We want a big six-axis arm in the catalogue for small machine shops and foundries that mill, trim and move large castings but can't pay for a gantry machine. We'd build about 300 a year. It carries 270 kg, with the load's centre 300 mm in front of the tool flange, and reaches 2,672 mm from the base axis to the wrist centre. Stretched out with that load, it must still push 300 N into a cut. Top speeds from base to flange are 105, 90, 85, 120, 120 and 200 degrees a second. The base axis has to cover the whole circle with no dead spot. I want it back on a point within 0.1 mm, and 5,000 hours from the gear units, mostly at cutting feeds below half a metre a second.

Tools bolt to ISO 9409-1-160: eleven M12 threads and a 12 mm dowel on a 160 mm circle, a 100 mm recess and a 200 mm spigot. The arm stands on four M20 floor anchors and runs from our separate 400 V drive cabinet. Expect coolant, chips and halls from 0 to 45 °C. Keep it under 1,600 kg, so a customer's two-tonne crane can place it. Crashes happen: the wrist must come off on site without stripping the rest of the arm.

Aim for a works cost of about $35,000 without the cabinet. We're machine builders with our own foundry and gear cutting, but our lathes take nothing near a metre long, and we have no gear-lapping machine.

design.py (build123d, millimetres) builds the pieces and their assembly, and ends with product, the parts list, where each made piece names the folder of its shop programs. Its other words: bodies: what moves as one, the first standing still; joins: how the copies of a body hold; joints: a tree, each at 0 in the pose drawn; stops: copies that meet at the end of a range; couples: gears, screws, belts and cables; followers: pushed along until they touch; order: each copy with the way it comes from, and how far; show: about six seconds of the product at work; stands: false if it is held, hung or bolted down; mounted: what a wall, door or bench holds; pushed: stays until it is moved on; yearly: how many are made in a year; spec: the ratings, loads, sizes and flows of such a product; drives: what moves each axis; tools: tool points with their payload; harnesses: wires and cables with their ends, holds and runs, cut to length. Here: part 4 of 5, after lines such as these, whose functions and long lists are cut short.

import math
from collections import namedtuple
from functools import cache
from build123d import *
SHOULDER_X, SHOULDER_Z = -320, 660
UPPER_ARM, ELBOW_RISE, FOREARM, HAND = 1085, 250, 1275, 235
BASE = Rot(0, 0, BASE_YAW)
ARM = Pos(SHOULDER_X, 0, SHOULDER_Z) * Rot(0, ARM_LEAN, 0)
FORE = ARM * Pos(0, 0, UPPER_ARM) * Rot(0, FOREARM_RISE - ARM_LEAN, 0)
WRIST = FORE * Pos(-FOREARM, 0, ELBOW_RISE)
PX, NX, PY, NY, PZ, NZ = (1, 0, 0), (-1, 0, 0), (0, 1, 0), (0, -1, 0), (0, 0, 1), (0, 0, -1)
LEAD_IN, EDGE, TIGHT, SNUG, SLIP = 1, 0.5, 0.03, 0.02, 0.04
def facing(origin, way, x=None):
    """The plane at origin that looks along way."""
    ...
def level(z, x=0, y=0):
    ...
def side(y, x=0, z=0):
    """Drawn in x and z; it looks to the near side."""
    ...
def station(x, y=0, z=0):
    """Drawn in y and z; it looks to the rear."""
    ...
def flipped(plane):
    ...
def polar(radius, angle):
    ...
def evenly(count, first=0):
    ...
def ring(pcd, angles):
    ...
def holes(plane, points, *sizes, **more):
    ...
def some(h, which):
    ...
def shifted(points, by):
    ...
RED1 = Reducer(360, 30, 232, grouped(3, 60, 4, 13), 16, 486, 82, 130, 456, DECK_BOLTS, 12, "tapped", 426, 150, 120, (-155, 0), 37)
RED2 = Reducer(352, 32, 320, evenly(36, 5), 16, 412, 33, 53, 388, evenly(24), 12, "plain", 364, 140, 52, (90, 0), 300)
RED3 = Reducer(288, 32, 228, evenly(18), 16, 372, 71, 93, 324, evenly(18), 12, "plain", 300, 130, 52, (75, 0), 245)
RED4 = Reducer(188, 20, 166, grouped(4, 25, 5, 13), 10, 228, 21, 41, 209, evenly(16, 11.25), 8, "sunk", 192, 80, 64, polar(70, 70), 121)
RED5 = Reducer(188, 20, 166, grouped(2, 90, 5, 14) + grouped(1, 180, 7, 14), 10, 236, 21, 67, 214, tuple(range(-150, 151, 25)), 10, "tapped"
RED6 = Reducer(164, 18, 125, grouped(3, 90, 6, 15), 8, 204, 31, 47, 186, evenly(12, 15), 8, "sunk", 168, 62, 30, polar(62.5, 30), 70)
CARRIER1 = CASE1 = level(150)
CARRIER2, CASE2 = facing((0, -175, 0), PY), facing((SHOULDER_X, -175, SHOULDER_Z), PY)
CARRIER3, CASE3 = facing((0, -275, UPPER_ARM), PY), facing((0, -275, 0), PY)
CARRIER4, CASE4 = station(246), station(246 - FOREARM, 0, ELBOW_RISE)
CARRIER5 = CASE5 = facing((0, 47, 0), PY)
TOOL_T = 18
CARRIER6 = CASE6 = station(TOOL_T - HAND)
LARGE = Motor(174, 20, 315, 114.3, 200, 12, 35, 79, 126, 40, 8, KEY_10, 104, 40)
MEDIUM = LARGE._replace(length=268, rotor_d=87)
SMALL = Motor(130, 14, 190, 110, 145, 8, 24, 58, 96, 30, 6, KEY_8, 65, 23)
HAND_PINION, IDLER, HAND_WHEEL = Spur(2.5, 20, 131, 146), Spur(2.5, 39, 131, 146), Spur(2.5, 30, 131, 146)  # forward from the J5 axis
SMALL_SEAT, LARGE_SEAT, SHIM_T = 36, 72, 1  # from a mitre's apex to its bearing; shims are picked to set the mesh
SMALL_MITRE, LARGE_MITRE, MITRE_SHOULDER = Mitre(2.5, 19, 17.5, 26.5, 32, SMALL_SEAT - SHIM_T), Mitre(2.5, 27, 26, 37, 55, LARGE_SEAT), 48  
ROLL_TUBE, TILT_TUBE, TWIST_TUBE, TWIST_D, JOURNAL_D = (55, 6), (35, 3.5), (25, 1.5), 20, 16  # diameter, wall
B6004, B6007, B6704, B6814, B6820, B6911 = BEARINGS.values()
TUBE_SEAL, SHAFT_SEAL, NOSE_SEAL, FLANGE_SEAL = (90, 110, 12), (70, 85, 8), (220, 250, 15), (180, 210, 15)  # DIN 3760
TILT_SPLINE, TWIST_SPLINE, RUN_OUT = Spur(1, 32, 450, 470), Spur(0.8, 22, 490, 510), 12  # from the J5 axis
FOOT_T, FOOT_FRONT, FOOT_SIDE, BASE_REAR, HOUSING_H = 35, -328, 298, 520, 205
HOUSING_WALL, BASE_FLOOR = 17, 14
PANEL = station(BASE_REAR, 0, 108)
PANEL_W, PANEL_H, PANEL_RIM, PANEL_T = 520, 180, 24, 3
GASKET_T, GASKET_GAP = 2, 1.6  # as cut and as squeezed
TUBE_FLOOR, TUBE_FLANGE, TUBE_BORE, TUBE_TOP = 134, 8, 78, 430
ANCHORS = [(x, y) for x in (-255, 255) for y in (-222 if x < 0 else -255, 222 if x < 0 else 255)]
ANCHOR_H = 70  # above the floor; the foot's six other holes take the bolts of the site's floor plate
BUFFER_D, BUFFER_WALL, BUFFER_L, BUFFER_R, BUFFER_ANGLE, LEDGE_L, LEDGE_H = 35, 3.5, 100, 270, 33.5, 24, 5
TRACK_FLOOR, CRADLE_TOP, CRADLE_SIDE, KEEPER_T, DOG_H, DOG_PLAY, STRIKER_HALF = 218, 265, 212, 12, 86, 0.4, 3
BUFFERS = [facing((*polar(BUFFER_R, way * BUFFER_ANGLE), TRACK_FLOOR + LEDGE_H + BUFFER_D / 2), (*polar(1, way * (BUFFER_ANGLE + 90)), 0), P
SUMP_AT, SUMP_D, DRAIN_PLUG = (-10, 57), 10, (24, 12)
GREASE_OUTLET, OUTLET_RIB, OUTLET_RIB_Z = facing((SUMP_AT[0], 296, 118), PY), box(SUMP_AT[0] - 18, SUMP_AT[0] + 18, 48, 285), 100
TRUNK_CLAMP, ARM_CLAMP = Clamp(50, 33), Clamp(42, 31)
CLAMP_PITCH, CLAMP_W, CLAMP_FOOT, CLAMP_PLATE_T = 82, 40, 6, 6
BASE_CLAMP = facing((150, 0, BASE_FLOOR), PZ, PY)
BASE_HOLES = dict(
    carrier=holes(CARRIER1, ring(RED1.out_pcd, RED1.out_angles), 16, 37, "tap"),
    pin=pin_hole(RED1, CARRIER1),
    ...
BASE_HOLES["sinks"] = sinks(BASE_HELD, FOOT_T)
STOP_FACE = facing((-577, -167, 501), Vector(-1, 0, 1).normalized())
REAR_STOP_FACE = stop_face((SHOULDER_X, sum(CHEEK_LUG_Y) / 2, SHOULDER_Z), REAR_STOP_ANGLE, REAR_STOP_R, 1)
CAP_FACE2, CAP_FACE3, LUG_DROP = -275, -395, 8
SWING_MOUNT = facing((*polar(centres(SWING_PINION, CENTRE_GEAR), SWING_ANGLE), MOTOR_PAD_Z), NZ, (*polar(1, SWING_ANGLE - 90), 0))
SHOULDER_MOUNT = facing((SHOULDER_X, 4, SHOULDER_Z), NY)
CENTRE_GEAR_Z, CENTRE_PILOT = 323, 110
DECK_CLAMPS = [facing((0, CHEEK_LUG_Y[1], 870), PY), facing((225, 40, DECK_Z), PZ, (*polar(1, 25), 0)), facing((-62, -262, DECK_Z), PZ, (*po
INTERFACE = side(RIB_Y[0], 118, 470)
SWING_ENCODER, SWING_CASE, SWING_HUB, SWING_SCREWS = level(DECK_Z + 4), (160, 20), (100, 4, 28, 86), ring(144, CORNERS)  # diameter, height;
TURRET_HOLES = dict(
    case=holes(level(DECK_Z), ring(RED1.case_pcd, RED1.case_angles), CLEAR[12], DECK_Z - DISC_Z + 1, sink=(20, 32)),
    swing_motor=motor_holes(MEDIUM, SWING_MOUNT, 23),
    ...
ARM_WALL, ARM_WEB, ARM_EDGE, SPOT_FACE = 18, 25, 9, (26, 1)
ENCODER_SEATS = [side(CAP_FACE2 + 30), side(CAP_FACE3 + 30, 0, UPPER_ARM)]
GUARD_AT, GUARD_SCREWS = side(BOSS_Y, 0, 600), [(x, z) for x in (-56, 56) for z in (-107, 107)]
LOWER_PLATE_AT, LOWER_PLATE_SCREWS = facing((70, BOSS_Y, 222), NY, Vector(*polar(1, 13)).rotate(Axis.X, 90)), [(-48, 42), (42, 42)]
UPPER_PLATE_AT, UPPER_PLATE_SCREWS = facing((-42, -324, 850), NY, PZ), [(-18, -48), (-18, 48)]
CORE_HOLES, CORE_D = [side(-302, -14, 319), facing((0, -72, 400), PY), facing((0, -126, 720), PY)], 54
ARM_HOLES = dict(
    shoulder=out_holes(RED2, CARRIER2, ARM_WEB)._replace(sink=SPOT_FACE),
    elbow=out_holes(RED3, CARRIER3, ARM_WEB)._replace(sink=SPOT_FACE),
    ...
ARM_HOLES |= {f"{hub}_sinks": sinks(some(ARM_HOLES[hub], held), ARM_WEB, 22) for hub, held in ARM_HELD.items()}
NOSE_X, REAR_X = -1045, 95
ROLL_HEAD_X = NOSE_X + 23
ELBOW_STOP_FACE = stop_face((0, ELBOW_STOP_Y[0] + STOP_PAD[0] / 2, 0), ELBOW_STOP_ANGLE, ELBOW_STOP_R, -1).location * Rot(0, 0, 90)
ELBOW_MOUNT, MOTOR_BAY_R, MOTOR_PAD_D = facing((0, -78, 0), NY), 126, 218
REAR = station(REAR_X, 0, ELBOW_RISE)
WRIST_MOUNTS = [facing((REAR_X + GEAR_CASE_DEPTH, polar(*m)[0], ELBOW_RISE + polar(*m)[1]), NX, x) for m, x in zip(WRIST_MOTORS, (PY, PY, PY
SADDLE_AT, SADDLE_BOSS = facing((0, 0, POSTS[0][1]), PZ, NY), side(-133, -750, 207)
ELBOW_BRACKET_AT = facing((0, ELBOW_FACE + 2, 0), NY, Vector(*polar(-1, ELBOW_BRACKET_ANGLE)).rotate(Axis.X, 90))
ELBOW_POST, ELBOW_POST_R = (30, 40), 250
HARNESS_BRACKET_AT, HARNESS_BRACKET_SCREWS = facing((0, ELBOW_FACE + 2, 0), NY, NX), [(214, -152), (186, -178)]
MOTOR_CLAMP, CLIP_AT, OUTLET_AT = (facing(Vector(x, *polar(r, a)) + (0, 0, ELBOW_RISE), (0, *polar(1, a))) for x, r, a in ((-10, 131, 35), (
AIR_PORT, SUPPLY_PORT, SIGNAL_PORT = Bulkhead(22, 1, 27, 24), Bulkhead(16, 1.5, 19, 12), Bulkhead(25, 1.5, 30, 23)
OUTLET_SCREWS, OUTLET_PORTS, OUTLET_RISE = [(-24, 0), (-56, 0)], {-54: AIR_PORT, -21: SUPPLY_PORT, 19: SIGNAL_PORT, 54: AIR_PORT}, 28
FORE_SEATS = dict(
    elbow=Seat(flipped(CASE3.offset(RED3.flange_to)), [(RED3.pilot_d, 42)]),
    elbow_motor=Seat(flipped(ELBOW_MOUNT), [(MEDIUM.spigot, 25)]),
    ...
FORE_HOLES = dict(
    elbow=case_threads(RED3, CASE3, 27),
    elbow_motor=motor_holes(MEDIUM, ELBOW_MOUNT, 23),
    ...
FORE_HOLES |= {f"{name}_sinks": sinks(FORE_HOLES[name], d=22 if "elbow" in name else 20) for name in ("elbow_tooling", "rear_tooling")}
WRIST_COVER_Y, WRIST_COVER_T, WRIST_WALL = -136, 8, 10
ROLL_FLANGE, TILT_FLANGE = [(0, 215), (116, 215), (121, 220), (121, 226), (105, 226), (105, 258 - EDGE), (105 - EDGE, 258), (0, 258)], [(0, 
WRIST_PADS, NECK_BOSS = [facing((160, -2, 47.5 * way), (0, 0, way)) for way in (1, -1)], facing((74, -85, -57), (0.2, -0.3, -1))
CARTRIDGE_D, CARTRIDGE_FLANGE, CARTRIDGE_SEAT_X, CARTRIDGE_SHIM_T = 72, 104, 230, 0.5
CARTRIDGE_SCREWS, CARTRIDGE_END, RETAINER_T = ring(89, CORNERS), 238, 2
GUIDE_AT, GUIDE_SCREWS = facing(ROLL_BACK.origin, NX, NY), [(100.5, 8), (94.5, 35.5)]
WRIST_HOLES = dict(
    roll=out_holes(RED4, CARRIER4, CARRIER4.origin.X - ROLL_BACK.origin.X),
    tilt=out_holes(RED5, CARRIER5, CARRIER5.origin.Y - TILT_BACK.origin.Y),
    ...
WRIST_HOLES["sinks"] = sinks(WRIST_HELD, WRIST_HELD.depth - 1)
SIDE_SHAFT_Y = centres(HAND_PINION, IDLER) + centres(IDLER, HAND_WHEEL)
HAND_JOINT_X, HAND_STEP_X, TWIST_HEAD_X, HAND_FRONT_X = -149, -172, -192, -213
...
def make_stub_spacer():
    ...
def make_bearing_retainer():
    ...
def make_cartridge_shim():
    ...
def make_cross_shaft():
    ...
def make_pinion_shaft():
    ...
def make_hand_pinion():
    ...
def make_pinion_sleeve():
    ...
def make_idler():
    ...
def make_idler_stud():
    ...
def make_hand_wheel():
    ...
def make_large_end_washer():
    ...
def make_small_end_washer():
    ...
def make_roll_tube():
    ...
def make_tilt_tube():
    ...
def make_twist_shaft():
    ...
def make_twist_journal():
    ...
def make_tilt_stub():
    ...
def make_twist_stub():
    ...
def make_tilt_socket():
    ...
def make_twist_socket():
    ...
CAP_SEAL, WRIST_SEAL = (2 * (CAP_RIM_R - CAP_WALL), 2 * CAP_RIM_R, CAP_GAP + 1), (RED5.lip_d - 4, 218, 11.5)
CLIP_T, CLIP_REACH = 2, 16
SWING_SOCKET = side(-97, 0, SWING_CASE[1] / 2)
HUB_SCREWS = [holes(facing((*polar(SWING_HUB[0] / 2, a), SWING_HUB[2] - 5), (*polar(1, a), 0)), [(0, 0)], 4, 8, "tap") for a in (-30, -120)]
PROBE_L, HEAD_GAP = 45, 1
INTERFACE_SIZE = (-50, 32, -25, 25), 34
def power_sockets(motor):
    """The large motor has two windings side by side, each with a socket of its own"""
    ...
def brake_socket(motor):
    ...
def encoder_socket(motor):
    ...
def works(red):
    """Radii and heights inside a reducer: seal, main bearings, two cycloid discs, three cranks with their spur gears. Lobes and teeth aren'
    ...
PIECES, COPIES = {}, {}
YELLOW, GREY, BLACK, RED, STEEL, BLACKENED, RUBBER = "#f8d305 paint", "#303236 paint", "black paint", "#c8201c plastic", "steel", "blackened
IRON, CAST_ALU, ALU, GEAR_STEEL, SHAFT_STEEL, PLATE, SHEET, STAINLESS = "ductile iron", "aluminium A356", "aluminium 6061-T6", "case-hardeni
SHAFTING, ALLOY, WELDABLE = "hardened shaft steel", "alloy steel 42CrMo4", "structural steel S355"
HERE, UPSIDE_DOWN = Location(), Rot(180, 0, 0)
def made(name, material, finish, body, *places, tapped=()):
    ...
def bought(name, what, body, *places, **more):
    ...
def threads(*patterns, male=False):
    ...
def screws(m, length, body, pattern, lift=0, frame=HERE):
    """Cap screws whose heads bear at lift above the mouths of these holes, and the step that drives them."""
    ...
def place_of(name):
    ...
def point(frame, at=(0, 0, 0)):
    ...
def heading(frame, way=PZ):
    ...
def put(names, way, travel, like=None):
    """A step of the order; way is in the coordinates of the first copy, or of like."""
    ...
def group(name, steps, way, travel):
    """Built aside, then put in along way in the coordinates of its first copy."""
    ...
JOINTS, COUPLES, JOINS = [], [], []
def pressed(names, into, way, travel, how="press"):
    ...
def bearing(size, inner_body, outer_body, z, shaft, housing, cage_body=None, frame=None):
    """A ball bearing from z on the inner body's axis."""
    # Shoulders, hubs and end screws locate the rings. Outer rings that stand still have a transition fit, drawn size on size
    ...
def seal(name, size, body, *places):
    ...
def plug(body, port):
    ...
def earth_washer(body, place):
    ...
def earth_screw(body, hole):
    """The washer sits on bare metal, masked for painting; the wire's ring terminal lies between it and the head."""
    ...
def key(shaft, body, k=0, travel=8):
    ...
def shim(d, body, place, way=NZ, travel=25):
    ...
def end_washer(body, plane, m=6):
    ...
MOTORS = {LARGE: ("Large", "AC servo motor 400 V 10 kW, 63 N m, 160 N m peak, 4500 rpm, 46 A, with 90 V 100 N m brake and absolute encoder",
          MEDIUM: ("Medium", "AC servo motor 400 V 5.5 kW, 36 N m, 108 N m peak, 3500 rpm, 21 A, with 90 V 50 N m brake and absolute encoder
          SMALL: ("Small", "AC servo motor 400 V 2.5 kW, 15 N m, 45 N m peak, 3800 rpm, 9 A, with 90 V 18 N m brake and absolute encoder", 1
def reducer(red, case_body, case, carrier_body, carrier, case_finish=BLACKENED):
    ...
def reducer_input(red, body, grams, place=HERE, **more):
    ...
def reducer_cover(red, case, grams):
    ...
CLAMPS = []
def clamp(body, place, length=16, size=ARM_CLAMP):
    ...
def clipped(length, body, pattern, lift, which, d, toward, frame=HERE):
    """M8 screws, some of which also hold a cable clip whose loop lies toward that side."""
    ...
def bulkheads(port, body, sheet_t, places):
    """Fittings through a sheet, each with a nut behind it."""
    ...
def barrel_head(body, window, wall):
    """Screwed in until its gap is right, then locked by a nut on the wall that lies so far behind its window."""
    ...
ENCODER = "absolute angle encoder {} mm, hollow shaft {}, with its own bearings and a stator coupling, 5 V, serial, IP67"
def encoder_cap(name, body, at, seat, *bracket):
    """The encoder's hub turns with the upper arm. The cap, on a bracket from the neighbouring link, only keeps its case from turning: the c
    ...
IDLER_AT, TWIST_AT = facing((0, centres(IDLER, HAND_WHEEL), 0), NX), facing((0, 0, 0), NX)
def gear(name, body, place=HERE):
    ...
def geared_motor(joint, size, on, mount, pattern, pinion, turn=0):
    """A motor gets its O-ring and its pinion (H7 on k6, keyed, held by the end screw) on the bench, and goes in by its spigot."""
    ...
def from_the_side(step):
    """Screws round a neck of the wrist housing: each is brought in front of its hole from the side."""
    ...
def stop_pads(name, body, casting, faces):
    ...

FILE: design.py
def base_steps():
    studs = [level(ANCHOR_H, *p) for p in ANCHORS]
    tied = clamp("base", BASE_CLAMP, size=TRUNK_CLAMP)
    return [put(made("Base", IRON, GREY, "base", tapped=BASE_HOLES.values()), PZ, 50),
            put(bought("Anchor stud", "chemical anchor M20, drawn above the floor only", "base", *studs, finish=BLACKENED, material="steel", threads=threads(holes(Plane.XY, [(0, 0)], 20, ANCHOR_H - 5, "tap"), male=True)), PZ, 50),
            put(bought("Anchor washer", "ISO7089 M20", "base", *(level(FOOT_T, *p) for p in ANCHORS), finish=BLACKENED), PZ, 50),
            put(bought("Anchor nut", "ISO4032 M20", "base", *(level(FOOT_T + 3, *p) for p in ANCHORS), finish=BLACKENED), PZ, 50),
            {"put": tied[0]["put"], "path": [(0, 0, 33), point(BASE, (420, 0, 0))]}, tied[1],
            put(made("Stop buffer", PLATE, BLACK, "base", *BUFFERS), PX, 60), screws(6, 45, "base", BASE_HOLES["buffers"], BUFFER_D),
            put(made("Stop dog", ALLOY, BLACKENED, "stop dog"), PZ, 60),
            put(made("Dog keeper", WELDABLE, GREY, "base", level(CRADLE_TOP)), PZ, 50), screws(12, 30, "base", BASE_HOLES["keeper"], KEEPER_T),
            put(bought("Drain plug", "taper screw plug DIN906 M24x1.5, steel, hexagon socket 12", "base", GREASE_OUTLET.offset(-3), finish=BLACKENED, material=PLATE, grams=36,
                       threads=threads(holes(Plane.XY, [(0, 0)], *DRAIN_PLUG, "tap", pitch=1.5), male=True)), PZ, 20),
            *earth_screw("base", BASE_HOLES["bond"]),
            put(made("Cable tube", PLATE, BLACKENED, "base"), PZ, 120), screws(6, 20, "base", BASE_HOLES["tube"], TUBE_FLANGE),
            put(reducer(RED1, "turret", CASE1, "base", CARRIER1)
                + reducer_input(RED1, "J1 centre gear", 3300, Pos(0, 0, CASE1.origin.Z - CENTRE_GEAR_Z), threads=threads(holes(level(CENTRE_GEAR_Z - CASE1.origin.Z), ring(148, evenly(6)), 8, 18, "tap"))), PZ, 300),
            screws(16, 160, "base", BASE_HOLES["carrier"], works(RED1).gears),
            put(gear("Centre gear", "J1 centre gear"), PZ, 120), screws(8, 40, "J1 centre gear", TURNED_HOLES["centre_gear"][0])]


def turret_steps():
    encoder = ENCODER.format(SWING_CASE[0], SWING_HUB[3])
    # The bearing is pressed into the turret on the bench. As the turret is lowered, a sleeve through the seal's bore backs its inner ring
    steps = [put(made("Turret", IRON, YELLOW, "turret", tapped=TURRET_HOLES.values()), PZ, 20), put(bearing(B6820, "J1 centre gear", "turret", 34, "Centre gear-1", "Turret-1"), NZ, 100)]
    return [*group("turret", steps, PZ, 160), screws(12, 100, "turret", TURRET_HOLES["case"], -32),
            pressed(seal("Tube seal", TUBE_SEAL, "turret", flipped(SWING_ENCODER)), "Turret-1", NZ, 40),
            put(bought("Swing encoder case", encoder, "turret", SWING_ENCODER, finish=BLACK, material="aluminium", grams=1100)
                + bought("Swing encoder hub", encoder, "base", SWING_ENCODER, finish="stainless steel", material="steel", grams=500, threads=threads(*HUB_SCREWS)), PZ, 50),
            {**screws(5, 30, "turret", TURRET_HOLES["encoder"], SWING_CASE[1]), "travel": 110},
            *(put(bought("Set screw", "ISO4026 M4x8", "base", facing(h.at[0] + SWING_ENCODER.origin + h.way * (1 - SLIP / 2), h.way), finish=BLACKENED), PZ, 12) for h in HUB_SCREWS),
            pressed(bought("Tube grommet", f"split brush grommet for a tube {SWING_HUB[3]} x {TUBE_BORE}", "base", level(TUBE_TOP), finish=RUBBER, material="rubber NBR", grams=25), "Cable tube-1", PZ, 20),
            *(step for at, size in zip(DECK_CLAMPS, (TRUNK_CLAMP, ARM_CLAMP, ARM_CLAMP)) for step in clamp("turret", at, size=size)), *earth_screw("turret", TURRET_HOLES["earth"]),
            *geared_motor("J1", MEDIUM, "turret", SWING_MOUNT, TURRET_HOLES["swing_motor"], gear("Swing pinion", "J1 rotor")),
            put(bought("Interface box", "encoder interface, 2 channels, 5 V, IP67, M8 sockets", "turret", INTERFACE, finish=BLACK, material="aluminium", grams=260), PZ, 20),
            screws(5, 40, "turret", TURRET_HOLES["interface"], INTERFACE_SIZE[1]),
            *stop_pads("Stop pad", "turret", "Turret-1", (STOP_FACE, REAR_STOP_FACE)),
            put(reducer(RED2, "turret", CASE2, "upper arm", CARRIER2), NZ, 120), screws(12, 40, "turret", TURRET_HOLES["shoulder"], RED2.flange_to - RED2.flange_from),
            *geared_motor("J2", LARGE, "turret", SHOULDER_MOUNT, TURRET_HOLES["shoulder_motor"], reducer_input(RED2, "J2 rotor", 700)),
            plug("turret", TURRET_HOLES["swing_grease"]), plug("turret", TURRET_HOLES["shoulder_grease"])]


def arm_steps():
    return [put(made("Upper arm", IRON, YELLOW, "upper arm", tapped=ARM_HOLES.values()), NY, 150), screws(16, 50, "upper arm", ARM_HOLES["shoulder"], -SPOT_FACE[1]),
            *(pressed(bought("Core plug", f"rubber blanking plug {CORE_D} mm", "upper arm", at, finish=RUBBER, material="rubber NBR", grams=25), "Upper arm-1", PZ, 20) for at in CORE_HOLES),
            *earth_screw("upper arm", ARM_HOLES["earth"])]


ROLL_HEAD = facing((ROLL_HEAD_X, 0, ELBOW_RISE + NOSE_SEAL[0] / 2 + HEAD_GAP), PZ, PY)
AT_REAR = Pos(0, 0, FOREARM + REAR_X)


def forearm_steps():
    steps = [put(made("Forearm", CAST_ALU, YELLOW, "forearm", tapped=FORE_HOLES.values()), PZ, 20), *stop_pads("Stop pad", "forearm", "Forearm-1", [ELBOW_STOP_FACE]),
             put(reducer(RED3, "forearm", CASE3, "upper arm", CARRIER3), NZ, 60), screws(12, 45, "forearm", FORE_HOLES["elbow"], RED3.flange_to - RED3.flange_from),
             pressed(seal("Shaft seal", SHAFT_SEAL, "forearm", FORE_SEATS["nose_seal"].plane.offset(-SHAFT_SEAL[2])), "Forearm-1", PZ, 120),
             pressed(seal("Shaft seal", SHAFT_SEAL, "forearm", REAR.offset(-24.5)), "Forearm-1", PZ, 40)]
    drive = [put(reducer(RED4, "forearm", CASE4, "wrist", CARRIER4) + reducer_input(RED4, "J4 tube", 950, Pos(0, 0, CARRIER4.origin.X)), NZ, 20),
             *group("roll tube", [put(made("Roll tube", WELDABLE, STEEL, "J4 tube"), PZ, 20), key("roll_tube", "J4 tube", 0)], PZ, 50)]
    # The wheel takes its bearing on the bench. As they go in, a split collar behind the teeth backs the outer ring, and stops the press when it lands on the forearm's rear face
    wheel = [put(gear("Roll wheel", "J4 tube", AT_REAR), PZ, 20), put(bearing(B6814, "J4 tube", "forearm", FOREARM + REAR_X - B6814[2], "Roll wheel-1", "Forearm-1"), NZ, 40)]
    JOINS.extend([["Roll tube-1", "J4 reducer input-1", "press"], ["Roll wheel-1", "Roll tube-1", "press"]])
    return [*group("forearm", steps, PY, 200), screws(16, 50, "upper arm", ARM_HOLES["elbow"], -SPOT_FACE[1]),
            *geared_motor("J3", MEDIUM, "forearm", ELBOW_MOUNT, FORE_HOLES["elbow_motor"], reducer_input(RED3, "J3 rotor", 700)),
            *group("roll drive", drive, NZ, 1250), screws(8, 30, "forearm", FORE_HOLES["nose"], 11),
            pressed(seal("Nose seal", NOSE_SEAL, "forearm", flipped(FORE_SEATS["nose"].plane)), "Forearm-1", NZ, 20),
            key("roll_tube", "J4 tube", 1), *group("roll wheel", wheel, PZ, 60),
            *(plug("forearm", FORE_HOLES[port]) for port in ("nose_grease", "nose_vent", "elbow_grease"))]


def scale_band(ring_name, size, body, place):
    band = bought(f"{ring_name} band", "absolute scale band {0} x {3}, graduated stainless steel, for the optical read head".format(*size), body, place, finish="stainless steel", material="steel", grams=round(0.025 * size[0] * (size[2] - size[1])))
    return pressed(band, f"{ring_name}-1", PZ, 20)


def mitre_on(shaft, body, k=0, place=HERE):
    """A small mitre goes on its journal after its shim and key, and an end screw holds it."""
    return [shim(TWIST_D, body, place * Pos(0, 0, SMALL_MITRE.hub_end), travel=20), key(shaft.lower().replace(" ", "_"), body, k, 4),
            put(gear("Small mitre", body, place), NZ, 25), *end_washer(body, Plane(place * END_FACE.location))]


def snap_ring(body):
    return put(bought("Snap ring", "snap ring for bores SB 42 x 1.5", body, level(SMALL_SEAT), finish=BLACKENED, material="spring steel", grams=3, flexible=True), NZ, 30)


def wrist_steps():
    inner = [put(made("Twist stub", ALLOY, STEEL, "J6 shaft"), PZ, 20), shim(TWIST_D, "J6 shaft", level(SMALL_SEAT + B6004[2]), travel=40),
             put(bearing(B6004, "J6 shaft", "J5 tube", SMALL_SEAT, "Twist stub-1", "Large mitre-1", "J6 shaft cage"), NZ, 40)]
    cartridge = [put(made("Tilt stub", ALLOY, STEEL, "J5 tube"), PZ, 20), put(bearing(B6007, "J5 tube", "wrist", SPACER[1], "Tilt stub-1", "Neck cartridge-1"), NZ, 200),
                 put(made("Stub spacer", WELDABLE, STEEL, "J5 tube"), NZ, 200), put(made("Neck cartridge", SHAFT_STEEL, BLACKENED, "wrist", station(0)), NZ, 200),
                 put(bearing(B6007, "J5 tube", "wrist", LARGE_SEAT, "Tilt stub-1", "Neck cartridge-1"), NZ, 50), key("tilt_stub", "J5 tube"), pressed(gear("Large mitre", "J5 tube"), "Tilt stub-1", NZ, 30),
                 *group("twist stub", inner, NZ, 500), snap_ring("J5 tube"), *mitre_on("Twist stub", "J6 shaft"),
                 put(bearing(B6704, "J6 shaft", "J5 tube", TILT_SPLINE.end - B6704[2], "Twist stub-1", "Tilt stub-1"), PZ, 50),
                 put(made("Cartridge shim", SHEET, STEEL, "wrist", station(CARTRIDGE_SEAT_X)), NZ, 230)]
    scale_at = station(ROLL_FLANGE[3][1])
    steps = [put(made("Wrist housing", IRON, YELLOW, "wrist", tapped=WRIST_HOLES.values()), PZ, 20), *stop_pads("Wrist pad", "wrist", "Wrist housing-1", WRIST_PADS),
             plug("wrist", WRIST_HOLES["grease"]), plug("wrist", WRIST_HOLES["drain"]),
             pressed(made("Roll scale", STAINLESS, "stainless steel", "wrist", scale_at), "Wrist housing-1", PZ, 40), scale_band("Roll scale", ROLL_BAND, "wrist", scale_at),
             *group("neck cartridge", cartridge, PZ, 260),
             put(made("Bearing retainer", PLATE, BLACKENED, "wrist", station(CARTRIDGE_END)), PZ, 280), screws(5, 16, "wrist", WRIST_HOLES["cartridge"], CARTRIDGE_END + RETAINER_T - CARTRIDGE_SEAT_X)]
    return [*group("wrist", steps, NX, 320), *from_the_side(screws(10, 45, "wrist", WRIST_HOLES["roll"])), *barrel_head("forearm", ROLL_HEAD, (FORE_HOLES["read_head"].at[0] - ROLL_HEAD.origin).length)]


def gear_case_steps():
    rear = FOREARM + REAR_X
    inner = [put(made("Twist shaft", WELDABLE, STEEL, "J6 shaft"), PZ, 20), pressed(made("Twist socket", WELDABLE, STEEL, "J6 shaft"), "Twist shaft-1", NZ, 20, "weld"),
             pressed(made("Twist journal", WELDABLE, STEEL, "J6 shaft"), "Twist shaft-1", PZ, 20, "weld")]
    shafts = [put(made("Tilt tube", WELDABLE, STEEL, "J5 tube"), PZ, 20), pressed(made("Tilt socket", WELDABLE, STEEL, "J5 tube"), "Tilt tube-1", NZ, 20, "weld"),
              put(bearing(B6007, "J5 tube", "J4 tube", rear + 20, "Tilt tube-1", "Roll wheel-1"), PZ, 80),
              key("tilt_tube", "J5 tube"), pressed(gear("Tilt wheel", "J5 tube", AT_REAR), "Tilt tube-1", PZ, 70), *group("twist shaft", inner, PZ, 1050),
              put(bearing(B6004, "J6 shaft", "J5 tube", rear + 54, "Twist journal-1", "Tilt wheel-1"), PZ, 50),
              key("twist_journal", "J6 shaft"), pressed(gear("Twist wheel", "J6 shaft", AT_REAR), "Twist journal-1", PZ, 40),
              put(bearing(B6004, "J6 shaft", "forearm", rear + TAIL_AT, "Twist journal-1", "Gear case-1"), PZ, 20)]
    steps = [*group("drive shafts", shafts, PZ, 1050),
             pressed(bought("Dowel 8", "ISO2338 8x20", "forearm", *(facing(p, PX).offset(-10) for p in FORE_HOLES["pins"].at)), "Forearm-1", PZ, 20),
             put(made("Gear case", CAST_ALU, YELLOW, "forearm", tapped=GEAR_CASE_HOLES.values()), PX, 110), screws(10, 120, "forearm", GEAR_CASE_HOLES["screws"])]
    for k, (joint, name) in enumerate((("J4", "Roll"), ("J5", "Tilt"), ("J6", "Twist"))):
        steps += geared_motor(joint, SMALL, "forearm", WRIST_MOUNTS[k], GEAR_CASE_HOLES[f"motor{k}"], gear(f"{name} pinion", f"{joint} rotor"))
    return [*steps, plug("forearm", GEAR_CASE_HOLES["grease"]), plug("forearm", GEAR_CASE_HOLES["vent"])]


TWIST_HEAD = facing((TWIST_HEAD_X, -FLANGE_SEAL[0] / 2 - HEAD_GAP, 0), NY)

def hand_steps():
    far, cover_at, scale_at = Pos(0, 0, SIDE_SHAFT_Y) * UPSIDE_DOWN, side(WRIST_COVER_Y - GASKET_GAP), CARRIER6.offset(TOOL_BACK)
    tilt = [put(reducer(RED5, "hand", CASE5, "wrist", CARRIER5, YELLOW) + reducer_input(RED5, "J5 input", 900, Pos(0, 0, CARRIER5.origin.Y)), PZ, 20),
            pressed(bought("Wrist seal", "face lip seal {} x {} x {}, FKM".format(*WRIST_SEAL), "wrist", CARRIER5.offset(11), finish=RUBBER, material="rubber FKM", grams=90), "J5 reducer carrier-1", NZ, 40),
            put(bearing(B6911, "J5 input", "wrist", MITRE_SHOULDER + SHIM_T, "Large mitre-2", "J5 reducer carrier-1"), NZ, 30), shim(B6911[0], "J5 input", level(MITRE_SHOULDER)),
            put(reducer_cover(RED5, CASE5, 330), PZ, 20),  # until here, the anvil needs the carrier's back
            pressed(gear("Large mitre", "J5 input"), "J5 reducer input-1", NZ, 40),
            put(bearing(B6004, "J6 cross shaft", "J5 input", SMALL_SEAT, "Cross shaft-1", "Large mitre-2"), NZ, 30), snap_ring("J5 input"),
            put(bearing(B6004, "J6 cross shaft", "J5 input", SIDE_SHAFT_Y - SMALL_SEAT - B6004[2], "Cross shaft-1", "J5 reducer input-1"), PZ, 30),
            put(made("Cross shaft", SHAFTING, STEEL, "J6 cross shaft"), PZ, 120), *mitre_on("Cross shaft", "J6 cross shaft"), *mitre_on("Cross shaft", "J6 cross shaft", 1, far)]
    shaft = [put(made("Pinion shaft", SHAFTING, STEEL, "J6 pinion shaft"), PZ, 20),
             put(bearing(B6004, "J6 pinion shaft", "hand", 117, "Pinion shaft-1", "Pinion sleeve-1"), NZ, 120),
             pressed(made("Pinion sleeve", SHAFT_STEEL, BLACKENED, "hand", facing((0, SIDE_SHAFT_Y, 0), NX)), "Tilting housing-1", NZ, 120),
             key("pinion_shaft", "J6 pinion shaft", 1), pressed(gear("Hand pinion", "J6 pinion shaft"), "Pinion shaft-1", PZ, 30),
             put(bearing(B6004, "J6 pinion shaft", "hand", SMALL_SEAT, "Pinion shaft-1", "Pinion sleeve-1"), NZ, 40), *mitre_on("Pinion shaft", "J6 pinion shaft")]
    idler = [put(gear("Idler", "J6 idler"), PZ, 20)]
    rings = bearing(B6004, "hand", "J6 idler", IDLER.start, "Idler stud-1", "Idler-1", frame=WRIST * IDLER_AT.location)
    idler += [put(rings, NZ, 20), put(made("Idler stud", SHAFT_STEEL, BLACKENED, "hand", IDLER_AT), PZ, 30),
              put(bought("Shim", "shim ring DIN988 20 x 28 x 2", "hand", IDLER_AT.offset(IDLER.start - 2), finish=STEEL, material="steel", grams=5), NZ, 20)]
    housing = [put(made("Tilting housing", IRON, YELLOW, "hand", tapped=TILT_HOLES.values()), PY, 50), *group("pinion shaft", shaft, PZ, 160), *group("idler", idler, PZ, 40),
               put(bought("Stud screw", "ISO10642 M8x25", "hand", STUD_SCREW.offset(-SLIP), finish=BLACKENED), PZ, 30), *(plug("hand", TILT_HOLES[port]) for port in ("grease", "vent", "twist_vent"))]
    flange = [put(made("Tool flange", SHAFT_STEEL, BLACKENED, "flange", CARRIER6), NZ, 20), put(made("Twist scale", STAINLESS, "stainless steel", "flange", scale_at), PZ, 30),
              screws(4, 20, "flange", TOOL_HOLES["scale"], -TOOL_HOLES["scale"].sink[1], CARRIER6), scale_band("Twist scale", TWIST_BAND, "flange", scale_at),
              put(bought("O-ring 163", f"O-ring 163 x {SCALE_CORD}, FKM", "flange", scale_at.offset(SCALE_CORD_AT), finish=RUBBER, material="rubber FKM", grams=3), PZ, 25)]
    return [*group("tilt drive", tilt, PZ, 80), *from_the_side(screws(10, 40, "wrist", WRIST_HOLES["tilt"])),
            put(made("Wrist gasket", "rubber NBR", RUBBER, "wrist", side(WRIST_COVER_Y)), PZ, 20),
            put(made("Wrist cover", ALU, YELLOW, "wrist", cover_at, tapped=WRIST_COVER_HOLES.values()), PZ, 20), screws(8, 16, "wrist", WRIST_COVER_HOLES["screws"], -3, cover_at),
            put(bought("Vent screw", "ISO4026 M6x6", "wrist", *(cover_at.location * Pos(p) for p in WRIST_COVER_HOLES["plugs"].at)), PZ, 10),
            *group("tilting housing", housing, PY, 50), screws(10, 40, "hand", TILT_HOLES["case"]),
            put(bought("Sleeve screw", "ISO4026 M6x10", "hand", facing(TILT_HOLES["sleeve"].at[0], PY), finish=BLACKENED), PZ, 14),
            pressed(bought("Dowel 12", "ISO2338 12x20", "hand", *(facing(p, NX).offset(-10) for p in TILT_HOLES["pins"].at)), "Tilting housing-1", PZ, 20),
            put(made("Output housing", "aluminium 7075-T6", BLACK, "hand", tapped=HAND_HOLES.values()), NX, 30), screws(8, 35, "hand", TILT_HOLES["hand"], HAND_JOINT_X - HAND_STEP_X), plug("hand", HAND_HOLES["grease"]),
            *group("twist drive", [put(reducer(RED6, "hand", CASE6, "flange", CARRIER6) + reducer_cover(RED6, CASE6, 900) + reducer_input(RED6, "J6 input", 400, Pos(0, 0, HAND - TOOL_T) * UPSIDE_DOWN), NZ, 20),
                                   pressed(gear("Hand wheel", "J6 input"), "J6 reducer input-1", NZ, 30)], NZ, 100),
            screws(8, 20, "hand", HAND_HOLES["case"], 7),
            pressed(seal("Flange seal", FLANGE_SEAL, "hand", flipped(HAND_SEAT.plane)), "Output housing-1", NZ, 30),
            *group("tool flange", flange, NZ, 40), screws(8, 25, "flange", TOOL_HOLES["bolts"], -9, CARRIER6),
            pressed(bought("End cap", "sealing end cap {} x {}, steel with an NBR rim".format(*END_CAP), "flange", CARRIER6.offset(-END_CAP[1]), finish=STEEL, material="rubber NBR", grams=70), "Tool flange-1", NZ, 25),
            *barrel_head("hand", TWIST_HEAD, (HAND_HOLES["read_head"].at[0] - TWIST_HEAD.origin).length)]


def fitting_steps():
    outlet = [put(made("Outlet plate", SHEET, YELLOW, "forearm", OUTLET_AT), PZ, 20)]
    for port in (SIGNAL_PORT, SUPPLY_PORT, AIR_PORT):
        outlet += bulkheads(port, "forearm", OUTLET_PLATE.t, [OUTLET_AT.location * facing((0, y, OUTLET_RISE), PX, PZ).location for y in OUTLET_PORTS if OUTLET_PORTS[y] is port])
    saddle = [put(made("Saddle plate", SHEET, YELLOW, "forearm", SADDLE_AT), PZ, 20), put(made("Cable rail", SHEET, YELLOW, "forearm", SADDLE_AT.offset(SADDLE.t)), PZ, 20),
              screws(5, 12, "forearm", holes(SADDLE_AT, [RAIL_SCREW], 5, 0), SADDLE.t + CABLE_RAIL.t), put(bought("Lock nut", "ISO7040 M5", "forearm", SADDLE_AT.location * Pos(*RAIL_SCREW) * UPSIDE_DOWN), PZ, 12)]
    return [*encoder_cap("Shoulder", "turret", SHOULDER_CAP, ENCODER_SEATS[0], put(made("Shoulder bracket", PLATE, BLACK, "turret", side(CAP_FACE2 + LUG_DROP, SHOULDER_X, SHOULDER_Z)), PZ, 20),
                         *clipped(20, "turret", TURRET_HOLES["bracket"], LUG_DROP, [1], 5, PX), *clipped(25, "turret", CAP_HOLES["lug"], LUG_DROP, [0], 5, NY, SHOULDER_CAP)),
            *encoder_cap("Elbow", "forearm", ELBOW_CAP, ENCODER_SEATS[1], put(made("Elbow post", PLATE, BLACK, "forearm", ELBOW_BRACKET_AT), PZ, 30),
                         put(made("Elbow bracket", PLATE, BLACK, "forearm", ELBOW_BRACKET_AT.offset(ELBOW_SPAN)), PZ, 30),
                         screws(10, 240, "forearm", FORE_HOLES["cap_bracket"], ELBOW_SPAN + LUG_DROP), *clipped(25, "forearm", CAP_HOLES["lug"], LUG_DROP, [0], 5, PX, ELBOW_CAP)),
            put(made("Lower clamp plate", PLATE, BLACK, "upper arm", LOWER_PLATE_AT, tapped=[clamp_threads(LOWER_CLAMP)]), PZ, 20), screws(8, 16, "upper arm", ARM_HOLES["lower_plate"], CLAMP_PLATE_T),
            *clamp("upper arm", LOWER_PLATE_AT.location * LOWER_CLAMP.location, 12),
            put(made("Upper clamp plate", PLATE, BLACK, "upper arm", UPPER_PLATE_AT, tapped=[clamp_threads(UPPER_CLAMP)]), PZ, 20), screws(8, 16, "upper arm", ARM_HOLES["upper_plate"], UPPER_PLATE.t),
            *clamp("upper arm", UPPER_PLATE_AT.location * UPPER_CLAMP.location, 12),
            put(made("Harness bracket", PLATE, BLACK, "forearm", HARNESS_BRACKET_AT, tapped=[clamp_threads(BRACKET_CLAMP)]), PZ, 20), screws(8, 20, "forearm", FORE_HOLES["harness_bracket"], HARNESS_BRACKET.t),
            *clamp("forearm", FORE_CLAMP, 12), *clamp("forearm", MOTOR_CLAMP), *earth_screw("forearm", FORE_HOLES["earth"]),
            *group("saddle", saddle, PZ, 60),
            screws(8, 16, "forearm", some(FORE_HOLES["saddle"], [0]), SADDLE.t), screws(8, 16, "forearm", some(FORE_HOLES["saddle"], [3]), SADDLE.t),
            *clipped(16, "forearm", FORE_HOLES["clip"], 0, [0], 10, -CLIP_AT.y_dir), *clipped(20, "forearm", some(FORE_HOLES["saddle"], [2]), SADDLE.t + CABLE_RAIL.t, [0], 10, NY),
            *clipped(16, "forearm", some(FORE_HOLES["saddle"], [1]), SADDLE.t, [0], 10, PX),
            *group("outlet plate", outlet, PZ, 20), screws(8, 16, "forearm", FORE_HOLES["outlet"], OUTLET_PLATE.t),
            screws(8, 16, "forearm", FORE_HOLES["saddle_side"], SADDLE.t),
            put(made("Cable guide", PLATE, YELLOW, "wrist", GUIDE_AT), PZ, 10), screws(5, 16, "wrist", WRIST_HOLES["guide"], GUIDE_T), screws(5, 8, "wrist", WRIST_HOLES["neck"]),
            put(made("Wrist cable bracket", PLATE, YELLOW, "hand", HAND_BRACKET_AT), PZ, 50), screws(5, 10, "hand", HAND_HOLES["bracket"], HAND_BRACKET.t),
            put(made("Harness guard", SHEET, YELLOW, "upper arm", GUARD_AT), PZ, 70), screws(8, 12, "upper arm", ARM_HOLES["guard"], GUARD.t)]


PANEL_AT = PANEL.offset(GASKET_GAP).location
BOARD_PLACE = PANEL_AT * Pos(*BOARD_AT, -STANDOFF_H) * UPSIDE_DOWN


def panel_steps():
    outside, inside = lambda p: PANEL_AT * Pos(*p, PANEL_T), lambda p, z=0: PANEL_AT * Pos(*p, -z) * UPSIDE_DOWN
    posts_at = shifted(BOARD_SCREWS, BOARD_AT)
    steps = [put(made("Connector panel", SHEET, GREY, "base", PANEL_AT), PZ, 20),
             put(bought("Power socket", "heavy-duty connector 48 B, bulkhead housing with modules 16 x 70 A and 12 x 40 A, 690 V, 42 x 10 A, and four leading earth contacts", "base", outside(POWER_INLET.at),
                        finish="grey paint", material="aluminium", grams=1100), PZ, 30),
             put(bought("Signal socket", "heavy-duty connector 10 B, bulkhead housing with modules 51 x 10 A, 160 V", "base", outside(SIGNAL_INLET.at), finish="grey paint", material="aluminium", grams=200), PZ, 30),
             put(bought("Battery box", "battery box with 4 alkaline cells, 6 V, with leads", "base", outside(BATTERY_AT), finish="black plastic", grams=220), PZ, 20),
             *(step for m, points in PANEL_BOLTS.items() for step in (screws(m, 2 * m + 4, "base", holes(level(PANEL_T + 5), points, m, 0), 0, PANEL_AT), put(bought(f"Nut M{m}", f"ISO4032 M{m}", "base", *map(inside, points)), PZ, 10))),
             *bulkheads(AIR_PORT, "base", PANEL_T, [*map(outside, AIR_AT)]),
             screws(6, 16, "base", holes(level(PANEL_T), EARTH_AT, 6, 0), 0, PANEL_AT),
             *(step for at in EARTH_AT for z, lug in ((0, 0), (EARTH_WASHER_T + EARTH_NUT[2], EARTH_LUG_T))
               for step in (earth_washer("base", inside(at, z)), put(bought("Earth nut", "ISO4032 M6", "base", inside(at, z + EARTH_WASHER_T + lug)), PZ, 20))),
             put(bought("Standoff", f"hexagon standoff M3 x {STANDOFF_H}, brass", "base", *map(inside, posts_at), finish="brass", material="brass", grams=3, threads=threads(holes(level(STANDOFF_H), [(0, 0)], 3, STANDOFF_H, "tap"))), PZ, 20),
             screws(3, 8, "base", holes(level(PANEL_T), posts_at, 3, 0), 0, PANEL_AT),
             put(made("Junction board", "FR4", "green", "base", BOARD_PLACE), PZ, 20), screws(3, 8, "base", holes(level(BOARD_SIZE[2]), BOARD_SCREWS, 3, 0), 0, BOARD_PLACE)]
    return [put(made("Panel gasket", "rubber NBR", RUBBER, "base", PANEL), PZ, 20), *group("connector panel", steps, PZ, 60), screws(6, 12, "base", BASE_HOLES["panel"], GASKET_GAP + PANEL_T)]


ORDER = [*base_steps(), *turret_steps(), *arm_steps(), *forearm_steps(), *wrist_steps(), *gear_case_steps(), *hand_steps(), *fitting_steps(), *panel_steps()]


def placed(name, piece):
    return [place * piece for body, place in COPIES[name]]


# Wiring. The controller, with its drives, brake relays and stop circuit, stands in a cabinet of its own; its two cables end at the connector panel
#   400 V, 115 A in all: from the cabinet's six drives by the power socket to motors M1 to M6, each on a screened cable with its earth; M2 on two, which twist better than a thick one
#     in the full bundle, their ETFE cores bear 24 A on 6 mm2 and 14 A on 2.5 mm2
#     M1, M3: 1.71 N m/A, 360 V of back-EMF at 3470 rpm; 21 A, 52 A to start and stop; 70 A contacts and M40 plugs
#     M2: 1.37 N m/A, 373 V at 4500 rpm; on each cable 23 A, 34 A to start and stop; 70 A contacts and M40 plugs
#     M4 to M6: 1.67 N m/A, 353 V at 3500 rpm; 9 A, 23 A to start and stop; 40 A contacts and 30 A M23 plugs
#   90 V, 2.4 A: from the cabinet's brake relays to brakes B1 to B6, each on its own cable; without it the brakes shut
#   24 V, 2 x 4 A, 18 signal lines and two air lines: from the panel to the outlet plate on the forearm, for the tool; its L-coded M12 supply socket takes no motor or brake plug
#   24 V, 0.3 A: by the signal socket to the junction board, whose converter gives 5.17 V, 1.1 A, to motor encoders E1 to E6 and output encoders S1 to S4 and S6;
#     behind the fuse and 8.5 m of 0.25 mm2, the farthest gets 5.0 V
#   6 V, under 1 mA: from the battery box by the board's fuse and diode to E1 to E6, which keep count with the power off
#   earth: from the power socket's leading contact to the base, and from further contacts to each motor and to a screw of its own on panel, turret, upper arm and forearm;
#   the site's bonding strap goes to the base's M12 thread
#   screens: each has a drain wire, to a contact of its socket or to the junction board; from there a wire goes to a stud on bare metal of the panel, and the link's drain to the signal socket
# J1 twists the harness over the 0.67 m that lie on its axis: 280 degrees a metre each way from mid-travel, 300 with a buffer folded. Its cables are of the torsion grade that bears 360.
# There it wears a sleeve, and fills 42% of the cable tube. Behind the panel every run has the slack to draw the panel 180 mm off the base.
MOTOR_AMPS = {1: 21, 2: 46, 3: 21, 4: 9, 5: 9, 6: 9}
FEEDS = {k: ["M2A", "M2B"] if k == 2 else [f"M{k}"] for k in MOTOR_AMPS}
CHANNELS = {**{f"E{k}": [f"E{k}_P", f"E{k}_N", "+5V", "GND", "VBAT", "SCREEN"] for k in MOTOR_AMPS}, "S12": ["S1_P", "S1_N", "S2_P", "S2_N", "+5V", "GND", "SCREEN"],
            **{f"S{k}": [f"S{k}_P", f"S{k}_N", "+5V", "GND", "SCREEN"] for k in (3, 4, 6)}}
CHANNELS["LINK"] = [net for nets in CHANNELS.values() for net in nets if "_" in net] + ["GND", "SCREEN"]
CHANNELS["FEED"] = ["+24V", "GND"]
BOARD_PLUGS = {"J1": (9, ["E1", "E2", "E3"]), "J2": (10, ["E4", "E5", "E6"]), "J3": (11, ["S12", "S3", "S4", "S6"]), "J4": (12, ["LINK"]), "J6": (1, ["FEED"])}  # Micro-Fit: columns, channels
# The power socket's first contact for each use
BOND_PINS, MOTOR_PINS, BRAKE_PINS, TOOL_PINS, DRAIN_PINS = 1, 5, 33, 45, 50
FEED_PINS, IO_PINS = 25, 27  # and the signal socket's, after the link
COLOURS = ["white", "brown", "green", "yellow", "grey", "pink", "blue", "red", "black", "violet", "orange", "turquoise"]


def board_pins(channel):
    """The channel's plug on the junction board and its (net, pin), column by column."""
    ref, (columns, channels) = next(plug for plug in BOARD_PLUGS.items() if channel in plug[1][1])
    first = sum(len(CHANNELS[c]) for c in channels[:channels.index(channel)])
    return ref, [(net, 1 + k // 2 + columns * (k % 2)) for k, net in enumerate(CHANNELS[channel], first)]


def signal_cable(channel, kind, d):
    ref, pins = board_pins(channel)
    amps = lambda net: 0.1 if net in ("+5V", "GND") else 0.02
    return {"kind": kind, "d": d, "from": ref, "to": channel, "cores": [[net, str(pin), str(k + 1), "drain" if net == "SCREEN" else COLOURS[k % 12], amps(net)] for k, (net, pin) in enumerate(pins)]}


TORSION = "torsion robot cable (360 deg/m)"


def cable(kind, d, start, first_pin, to, cores, drain=None, pins=range(1, 20)):
    """Cores (net, colour, amps) from pins in a row to these pins; drain: the pin from which the screen's wire starts."""
    wires = [*enumerate(cores, first_pin), *[(drain, ("SCREEN", "drain", 0))] * bool(drain)]
    return {"kind": f"{kind} {TORSION}", "d": d, "from": start, "to": to, "cores": [[net, str(first), str(last), colour, amps] for (first, (net, colour, amps)), last in zip(wires, pins)]}


MOTOR_PLUG_PINS = 1, 2, 6, 3, 5  # U, V, W, the leading earth contact, screen


def motor_cables(k):
    amps = MOTOR_AMPS[k] / len(FEEDS[k])
    for feed in FEEDS[k]:
        n, size = sum(FEEDS.values(), []).index(feed), ("4x6 screened ETFE", 11.4) if k <= 3 else ("4x2.5 screened ETFE", 8.5)
        phases = [(f"{feed}_{phase}", colour, amps) for phase, colour in zip("UVW", ("brown", "black", "grey"))]
        yield cable(*size, "power", MOTOR_PINS + 4 * n, feed, [*phases, ("PE", "green-yellow", 0)], DRAIN_PINS + n, MOTOR_PLUG_PINS)
    yield cable("2x0.5", 5, "power", BRAKE_PINS + 2 * (k - 1), f"B{k}", [(f"B{k}_FEED", "white", 0.4), (f"B{k}_RETURN", "blue", 0.4)])


TOOL_LINES = [cable("5x1.5", 8.8, "power", TOOL_PINS, "tool power", [("TOOL_24V", "brown", 4), ("VALVE_0V", "white", 4), ("TOOL_0V", "blue", 4), ("VALVE_24V", "black", 4), ("PE", "green-yellow", 0)]),
              cable("18x0.25 screened", 9.2, "LINK", IO_PINS, "tool signal", [(f"IO{k + 1}", COLOURS[k % 12], 0.2) for k in range(18)], IO_PINS + 18),
              *({"kind": "PU hose 12x8", "d": 12, "from": f"air {k}", "to": f"tool air {k}"} for k in (1, 2))]


def end(on, by, at, out, **more):
    """At and out are in the coordinates of that copy, as are exit and row."""
    frame = place_of(on)
    return {"on": on, "by": by, "at": point(frame, at), "out": heading(frame, out), **{k: heading(frame, v) if k in ("exit", "row") else v for k, v in more.items()}}


def motor_ends(k, size, number, **more):
    word, contact = MOTORS[size][0], {23: dict(amps=30, mm2=4), 40: dict(amps=70, mm2=16)}[size.socket_d]
    return {**{feed: end(f"{word} motor frame-{number}", f"M{size.socket_d} 6", socket.origin, PX, keyed=f"insert in coding position {(k - 1) % 3 + 1}, sleeve marked {feed}", **contact, **more)
               for feed, socket in zip(FEEDS[k], power_sockets(size))},
            f"B{k}": end(f"{word} motor frame-{number}", "M12 4", brake_socket(size).origin, PX, keyed=f"sleeve marked B{k}", **more),
            f"E{k}": end(f"{word} motor encoder-{number}", "M12 8", encoder_socket(size).origin, PX, keyed=f"sleeve marked E{k}", **more)}


def hold(frame, at, along, **more):
    return {"at": point(frame, at), "along": heading(frame, Vector(along).normalized()), **more}


def clip(d, number):
    return hold(place_of(f"Cable clip {d}-{number}"), (0, CLIP_REACH, d / 2 + CLIP_T), PX, by=f"Cable clip {d}-{number}")


def led(frame, *points):
    return [point(frame, p) for p in points]


def covered(cover, *via):
    return {"via": via, "cover": cover}


def box_socket(mark, y):
    return end("Interface box-1", "M8 5", (INTERFACE_SIZE[0][0], y, INTERFACE_SIZE[1] / 2), NX, keyed=f"sleeve marked {mark}")


def head_lead(name, head, plug_end, holds, *via):
    cores = [(net, colour, 0.1) for net, colour in zip((f"{name[:2]}_P", f"{name[:2]}_N", "+5V", "GND"), COLOURS)]
    return {"name": name, "ends": {"head": head, "plug": {**plug_end, "fitted_in_place": True}}, "holds": holds, "runs": [["head", *via, "plug"]], "cables": [cable("4x0.14 screened", 4.4, "head", 1, "plug", cores, len(cores) + 1)]}


def barrel_socket(number):
    return end(f"Barrel read head-{number}", "M8 5", (0, 0, PROBE_L), PZ, exit=PX)


LEAD_END = (JOINT_CASE[0] / 2, 0, JOINT_CASE[1] / 2)
ON_GUIDE = [(*(c + r for c, r in zip(GUIDE_CENTRE, polar(GUIDE_R + GUIDE_W / 2 + off, a))), GUIDE_T / 2) for a, off in ((12, 6), (35, 6), (68, 13), (88, 6))]
GUIDE, ON_POST = WRIST * GUIDE_AT.location, (-ELBOW_POST_R - ELBOW_POST[0] / 2 - 5, 0, ELBOW_SPAN / 2 + 10)
ARM_HARNESS = {
    "name": "Arm", "after": "Wrist cable bracket-1",

    "ends": {**{name: {**end(socket, f"heavy-duty {pins}", (0, 0, -16), NZ, **rating), "on": "Connector panel-1", "drawn": socket}
                for name, socket, pins, rating in (("power", "Power socket-1", 64, {"amps": 70, "mm2": 16}), ("LINK", "Signal socket-1", 51, {"amps": 10}))},
             "turret earth": end("Earth washer-2", "ring M6", (0, 0, EARTH_WASHER_T), NY, row=PZ),
             "arm earth": end("Earth washer-3", "ring M6", (0, 0, EARTH_WASHER_T), PY, row=PZ),
             "forearm earth": end("Earth washer-4", "ring M6", (0, 0, EARTH_WASHER_T), NX, row=PZ),
             "earth": end("Earth washer-6", "ring M6", (0, 0, EARTH_WASHER_T), NX, row=PZ),
             **{f"air {k}": end(f"Air fitting-{k + 2}", "fitting", (0, 0, -22), NZ) for k in (1, 2)},
             **{f"tool air {k}": end(f"Air fitting-{k}", "fitting", (0, 0, 18), PZ) for k in (1, 2)},
             "tool power": end("Tool supply socket-1", "M12 power 5", (0, 0, 18), PZ, keyed="L-coded"), "tool signal": end("Tool socket-1", "M23 19", (0, 0, 18), PZ, keyed="signal insert, which no power plug enters"),
             **{ref: {"board": "Junction board-1", "ref": ref} for ref in BOARD_PLUGS},
             **motor_ends(1, MEDIUM, 1, exit=NZ), **motor_ends(2, LARGE, 1, exit=PY), **motor_ends(3, MEDIUM, 2), **motor_ends(4, SMALL, 1, exit=PZ), **motor_ends(5, SMALL, 2), **motor_ends(6, SMALL, 3),
             "S12": end("Interface box-1", "M12 8", (-25, INTERFACE_SIZE[0][3], INTERFACE_SIZE[1] / 2), PY, keyed="sleeve marked S12"),
             "S3": end("Elbow post-1", "M8 5", ON_POST, NZ, mates="S3 lead.plug"),
             "S4": barrel_socket(1),
             "S6": barrel_socket(2)},
    "holds": {**{f"c{k}": hold(place_of(name), (0, 0, size.rise), PY, by=name) for k, (name, size) in enumerate(CLAMPS, 1)},
              "base fork": hold(BASE, (240, 0, BASE_FLOOR + TRUNK_CLAMP.rise), PX), "deck fork": hold(DECK_CLAMPS[0].location, (0, -60, TRUNK_CLAMP.rise), PY),
              "elbow fork": hold(FORE * FORE_CLAMP.location, (0, -60, ARM_CLAMP.rise + 5), (0, 4, -1)), "motor fork": hold(FORE * MOTOR_CLAMP.location, (0, 60, ARM_CLAMP.rise), PY),
              "t1": clip(10, 1), "t2": clip(10, 2), "t3": clip(10, 3),
              "g1": hold(GUIDE, ON_GUIDE[3], polar(1, 175), tie="Cable guide-1"), "g2": hold(GUIDE, ON_GUIDE[0], (-1, 7, -4), tie="Cable guide-1"),
              "hand": hold(WRIST, (-126, -164, 0), PX, tie="Wrist cable bracket-1")},
    "runs": [covered("ties", "power", 460, *led(BASE, (410, -110, 115), (390, 10, 110), (320, 60, 65)), "base fork"), ["LINK", 480, *led(BASE, (440, 10, 45), (410, 130, 30), (320, 110, 30)), "base fork"],
             ["J4", 305, "LINK"], ["J6", 260, "LINK"], *([f"air {k}", 470, *led(BASE, (430, -20, 165), (350, -60 - 20 * k, 160), (300, -60 - 20 * k, 70)), "base fork"] for k in (1, 2)),
             *(covered("ties", ref, length, *led(BASE, (430, y, 120), (360, y + 10, 160), (300, y, 90)), "base fork") for ref, length, y in (("J1", 470, 110), ("J2", 480, 140), ("J3", 500, 170))),
             ["power", 150, "earth"], ["base fork", 90, "c1"],
             covered("sleeve", "c1", 950, *led(BASE, (40, 0, 80), (0, 0, 200), (0, 0, 420), (0, 0, 640)), "c2"), ["c2", 60, "deck fork"],
             *(["deck fork", length, (10, 100, 1040), (20, 200, 900), f"{kind}1"] for kind, length in zip("MBE", (660, 620, 565))),
             *(["deck fork", length, (-80, 100, 1040), (-150, 200, 900), name] for name, length in (("M2A", 595), ("M2B", 585), ("B2", 630), ("E2", 680))),
             ["deck fork", 365, (50, 0, 970), (110, -15, 850), "turret earth"], ["c5", 140, "arm earth"], ["motor fork", 115, "forearm earth"],
             ["deck fork", 765, (50, 20, 980), (70, 10, 800), (60, 0, 560), (45, -75, 545), (70, -85, 600), "S12"],
             covered("grey sleeve", "deck fork", 1030, (90, 75, 1050), (165, 165, 900), (170, 160, 500), "c3", 610, (280, -80, 422), (230, -185, 422), (130, -180, 422), (20, -190, 425), "c4",
                     630, (-190, -400, 450), (-280, -450, 550), (-230, -390, 650), "c5",
                     785, *led(ARM, (30, -340, 340), (0, -338, 480), (0, -338, 720), (-45, -372, 835)), "c6",
                     630, *led(FORE, (-28, -490, -2), (-32, -490, 91), (-66, -460, 178), (-149, -410, 245)), "c7",
                     61, "elbow fork", 455, *led(FORE, (-140, -120, 365), (-55, 10, 410)), "c8", 60, "motor fork"),
             ["elbow fork", 205, *led(FORE, (-135, -180, 280)), "S3"],
             *(["motor fork", length, *led(FORE, (x, 215, 120)), f"{kind}3"] for kind, length, x in (("M", 540, 130), ("B", 500, 120), ("E", 400, 70))),
             *(["motor fork", length, f"{kind}{k}"] for k, lengths in ((4, (350, 400, 435)), (6, (430, 470, 510))) for kind, length in zip("MBE", lengths)),
             *(["motor fork", length, *led(FORE, (120, 235, 300), (x, 205, 335)), f"{kind}5"] for kind, length, x in (("M", 460, 280), ("B", 520, 330), ("E", 570, 380))),
             *(["motor fork", length, f"tool {line}"] for line, length in (("air 1", 262), ("air 2", 280), ("power", 212), ("signal", 205))),
             covered("sleeve", "motor fork", 345, "t1", 305, *led(FORE, (-440, -5, 392)), "t2", 440, *led(FORE, (-700, -50, 427), (-890, -30, 425)), "t3"), ["t3", 140, "S4"],
             # The slack for J4 stands in a free loop beside the nose
             covered("conduit 7", "t3", 760, *led(FORE, (-960, 170, 330), (-1000, 190, 170), (-1060, 170, 340)), "g1", 280, *led(GUIDE, *ON_GUIDE[2:0:-1]), "g2", 368, *led(WRIST, (170, -200, -10), (100, -166, 4), (0, -164, 2)), "hand"),
             ["hand", 62, "S6"]],
    "wires": [*(["PE", f"power.{pin}", screw, "4 mm2 green-yellow flex"] for pin, screw in enumerate(("earth", "turret earth", "arm earth", "forearm earth"), BOND_PINS)),
              ["+24V", f"LINK.{FEED_PINS}", "J6.1", "0.5 mm2 red", 0.3], ["GND", f"LINK.{FEED_PINS + 1}", "J6.2", "0.5 mm2 blue", 0.3]],
    "cables": [*(c for k in MOTOR_AMPS for c in motor_cables(k)), *(signal_cable(c, f"6x0.25 screened {TORSION}", 6.1) for c in CHANNELS if len(CHANNELS[c]) in (6, 7)),
               *(signal_cable(c, f"4x0.25 screened {TORSION}", 5.3) for c in ("S3", "S4", "S6")), signal_cable("LINK", "24x0.25 screened cable, twisted in pairs", 11), *TOOL_LINES]}
HARNESSES = [
    ARM_HARNESS,
    head_lead("S1 lead", end("Swing encoder case-1", "M8 5", SWING_SOCKET.origin, NY, exit=PX), box_socket("S1", -12), {}, 270, (60, -140, 412), (25, -162, 445), (-12, -110, 458)),
    head_lead("S2 lead", end("Joint encoder case-1", "lead", LEAD_END, PX), box_socket("S2", 12), {"cap": clip(5, 2), "foot": clip(5, 1)},
              230, *led(SHOULDER_CAP.location * lead_hole(CAPS["shoulder"]).location, (0, 0, -15), (0, 0, 0), (0, 0, 20)), "cap", 185, "foot", 385, (-140, -262, 350), (-130, -200, 400), (-60, -110, 440)),
    head_lead("S3 lead", end("Joint encoder case-2", "lead", LEAD_END, PX), end("Elbow post-1", "M8 5", ON_POST, PZ, mates="Arm.S3"), {"cap": clip(5, 3)},
              175, *led(FORE * ELBOW_CAP.location * lead_hole(CAPS["elbow"]).location, (0, 0, -15), (0, 0, 0), (0, 0, 20)), "cap", 225, *led(FORE, (-120, -410, 228))),
    {"name": "Earth lead", "after": "Wrist cable bracket-1", "runs": [["frame", 340, *led(BASE, (440, -205, 150), (440, -230, 90)), "base"]], "wires": [["PE", "frame", "base", "6 mm2 green-yellow flex"]],
     "ends": {"frame": end("Power socket-1", "ferrule", (-46, 0, -16), NZ), "base": end("Earth washer-1", "ring M6", (0, 0, EARTH_WASHER_T), PY, row=PZ)}},
    {"name": "Screen lead", "after": "Junction board-1", "runs": [["J7", 48, "stud"]], "wires": [["SCREEN", "J7.1", "stud", "1.5 mm2 black flex"]],
     "ends": {"J7": {"board": "Junction board-1", "ref": "J7"}, "stud": end("Earth washer-8", "ring M6", (0, 0, EARTH_WASHER_T), PY, row=PZ)}},
    {"name": "Battery lead", "after": "Junction board-1", "runs": [["J5", 160, *led(BASE * PANEL_AT * Pos(BOARD_AT), (56, -52, -46), (40, -68, -30), (22, -60, -11)), "cells"]],
     "wires": [["CELLS", "J5.1", "cells.1", "AWG24 red", 0.01], ["GND", "J5.2", "cells.2", "AWG24 black", 0.01]],
     "ends": {"J5": {"board": "Junction board-1", "ref": "J5"}, "cells": end("Battery box-1", "lead", (0, -8, -12), NY, row=PX, pitch=3)}},
]


if __name__ == "__main__":
    assembly = Compound(children=[
        *placed("Base", make_base()),  # Base
        *placed("Cable tube", make_cable_tube()),  # Cable tube
        *placed("Centre gear", make_centre_gear()),  # Centre gear
        *placed("Turret", make_turret()),  # Turret
        *placed("Swing pinion", make_swing_pinion()),  # Swing pinion
        *placed("Large end washer", make_large_end_washer()),  # Large end washer
        *placed("Stop pad", make_stop_pad()),  # Stop pad
        *placed("Wrist pad", make_wrist_pad()),  # Wrist pad
        *placed("Stop dog", make_stop_dog()),  # Stop dog
        *placed("Dog keeper", make_dog_keeper()),  # Dog keeper
        *placed("Stop buffer", make_stop_buffer()),  # Stop buffer
        *placed("Upper arm", make_upper_arm()),  # Upper arm
        *placed("Forearm", make_forearm()),  # Forearm
        *placed("Roll tube", make_roll_tube()),  # Roll tube
        *placed("Roll wheel", make_roll_wheel()),  # Roll wheel
        *placed("Neck cartridge", make_neck_cartridge()),  # Neck cartridge
        *placed("Wrist housing", make_wrist_housing()),  # Wrist housing
        *placed("Roll scale", make_roll_scale()),  # Roll scale
        *placed("Bearing retainer", make_bearing_retainer()),  # Bearing retainer
        *placed("Tilt tube", make_tilt_tube()),  # Tilt tube
        *placed("Large mitre", make_large_mitre()),  # Large mitre
        *placed("Twist shaft", make_twist_shaft()),  # Twist shaft
        *placed("Tilt stub", make_tilt_stub()),  # Tilt stub
        *placed("Twist stub", make_twist_stub()),  # Twist stub
        *placed("Tilt socket", make_tilt_socket()),  # Tilt socket
        *placed("Twist socket", make_twist_socket()),  # Twist socket
        *placed("Twist journal", make_twist_journal()),  # Twist journal
        *placed("Stub spacer", make_stub_spacer()),  # Stub spacer
        *placed("Cartridge shim", make_cartridge_shim()),  # Cartridge shim
        *placed("Small mitre", make_small_mitre()),  # Small mitre
        *placed("Small end washer", make_small_end_washer()),  # Small end washer
        *placed("Tilt wheel", make_tilt_wheel()),  # Tilt wheel
        *placed("Twist wheel", make_twist_wheel()),  # Twist wheel
        *placed("Gear case", make_gear_case()),  # Gear case
        *placed("Roll pinion", make_roll_pinion()),  # Roll pinion
        *placed("Tilt pinion", make_tilt_pinion()),  # Tilt pinion
        *placed("Twist pinion", make_twist_pinion()),  # Twist pinion
        *placed("Cross shaft", make_cross_shaft()),  # Cross shaft
        *placed("Pinion shaft", make_pinion_shaft()),  # Pinion shaft
        *placed("Hand pinion", make_hand_pinion()),  # Hand pinion
        *placed("Pinion sleeve", make_pinion_sleeve()),  # Pinion sleeve
        *placed("Idler", make_idler()),  # Idler
        *placed("Idler stud", make_idler_stud()),  # Idler stud
        *placed("Wrist gasket", make_wrist_gasket()),  # Wrist gasket
        *placed("Wrist cover", make_wrist_cover()),  # Wrist cover
        *placed("Tilting housing", make_tilting_housing()),  # Tilting housing
        *placed("Output housing", make_output_housing()),  # Output housing
        *placed("Hand wheel", make_hand_wheel()),  # Hand wheel
        *placed("Twist scale", make_twist_scale()),  # Twist scale
        *placed("Tool flange", make_tool_flange()),  # Tool flange
        *placed("Outlet plate", make_outlet_plate()),  # Outlet plate
        *placed("Saddle plate", make_saddle_plate()),  # Saddle plate
        *placed("Cable rail", make_cable_rail()),  # Cable rail
        *placed("Shoulder bracket", make_shoulder_bracket()),  # Shoulder bracket
        *placed("Shoulder cap", make_shoulder_cap()),  # Shoulder cap
        *placed("Elbow post", make_elbow_post()),  # Elbow post
        *placed("Elbow bracket", make_elbow_bracket()),  # Elbow bracket
        *placed("Elbow cap", make_elbow_cap()),  # Elbow cap
        *placed("Lower clamp plate", make_lower_clamp_plate()),  # Lower clamp plate
        *placed("Upper clamp plate", make_upper_clamp_plate()),  # Upper clamp plate
        *placed("Harness bracket", make_harness_bracket()),  # Harness bracket
        *placed("Cable guide", make_cable_guide()),  # Cable guide
        *placed("Wrist cable bracket", make_wrist_cable_bracket()),  # Wrist cable bracket
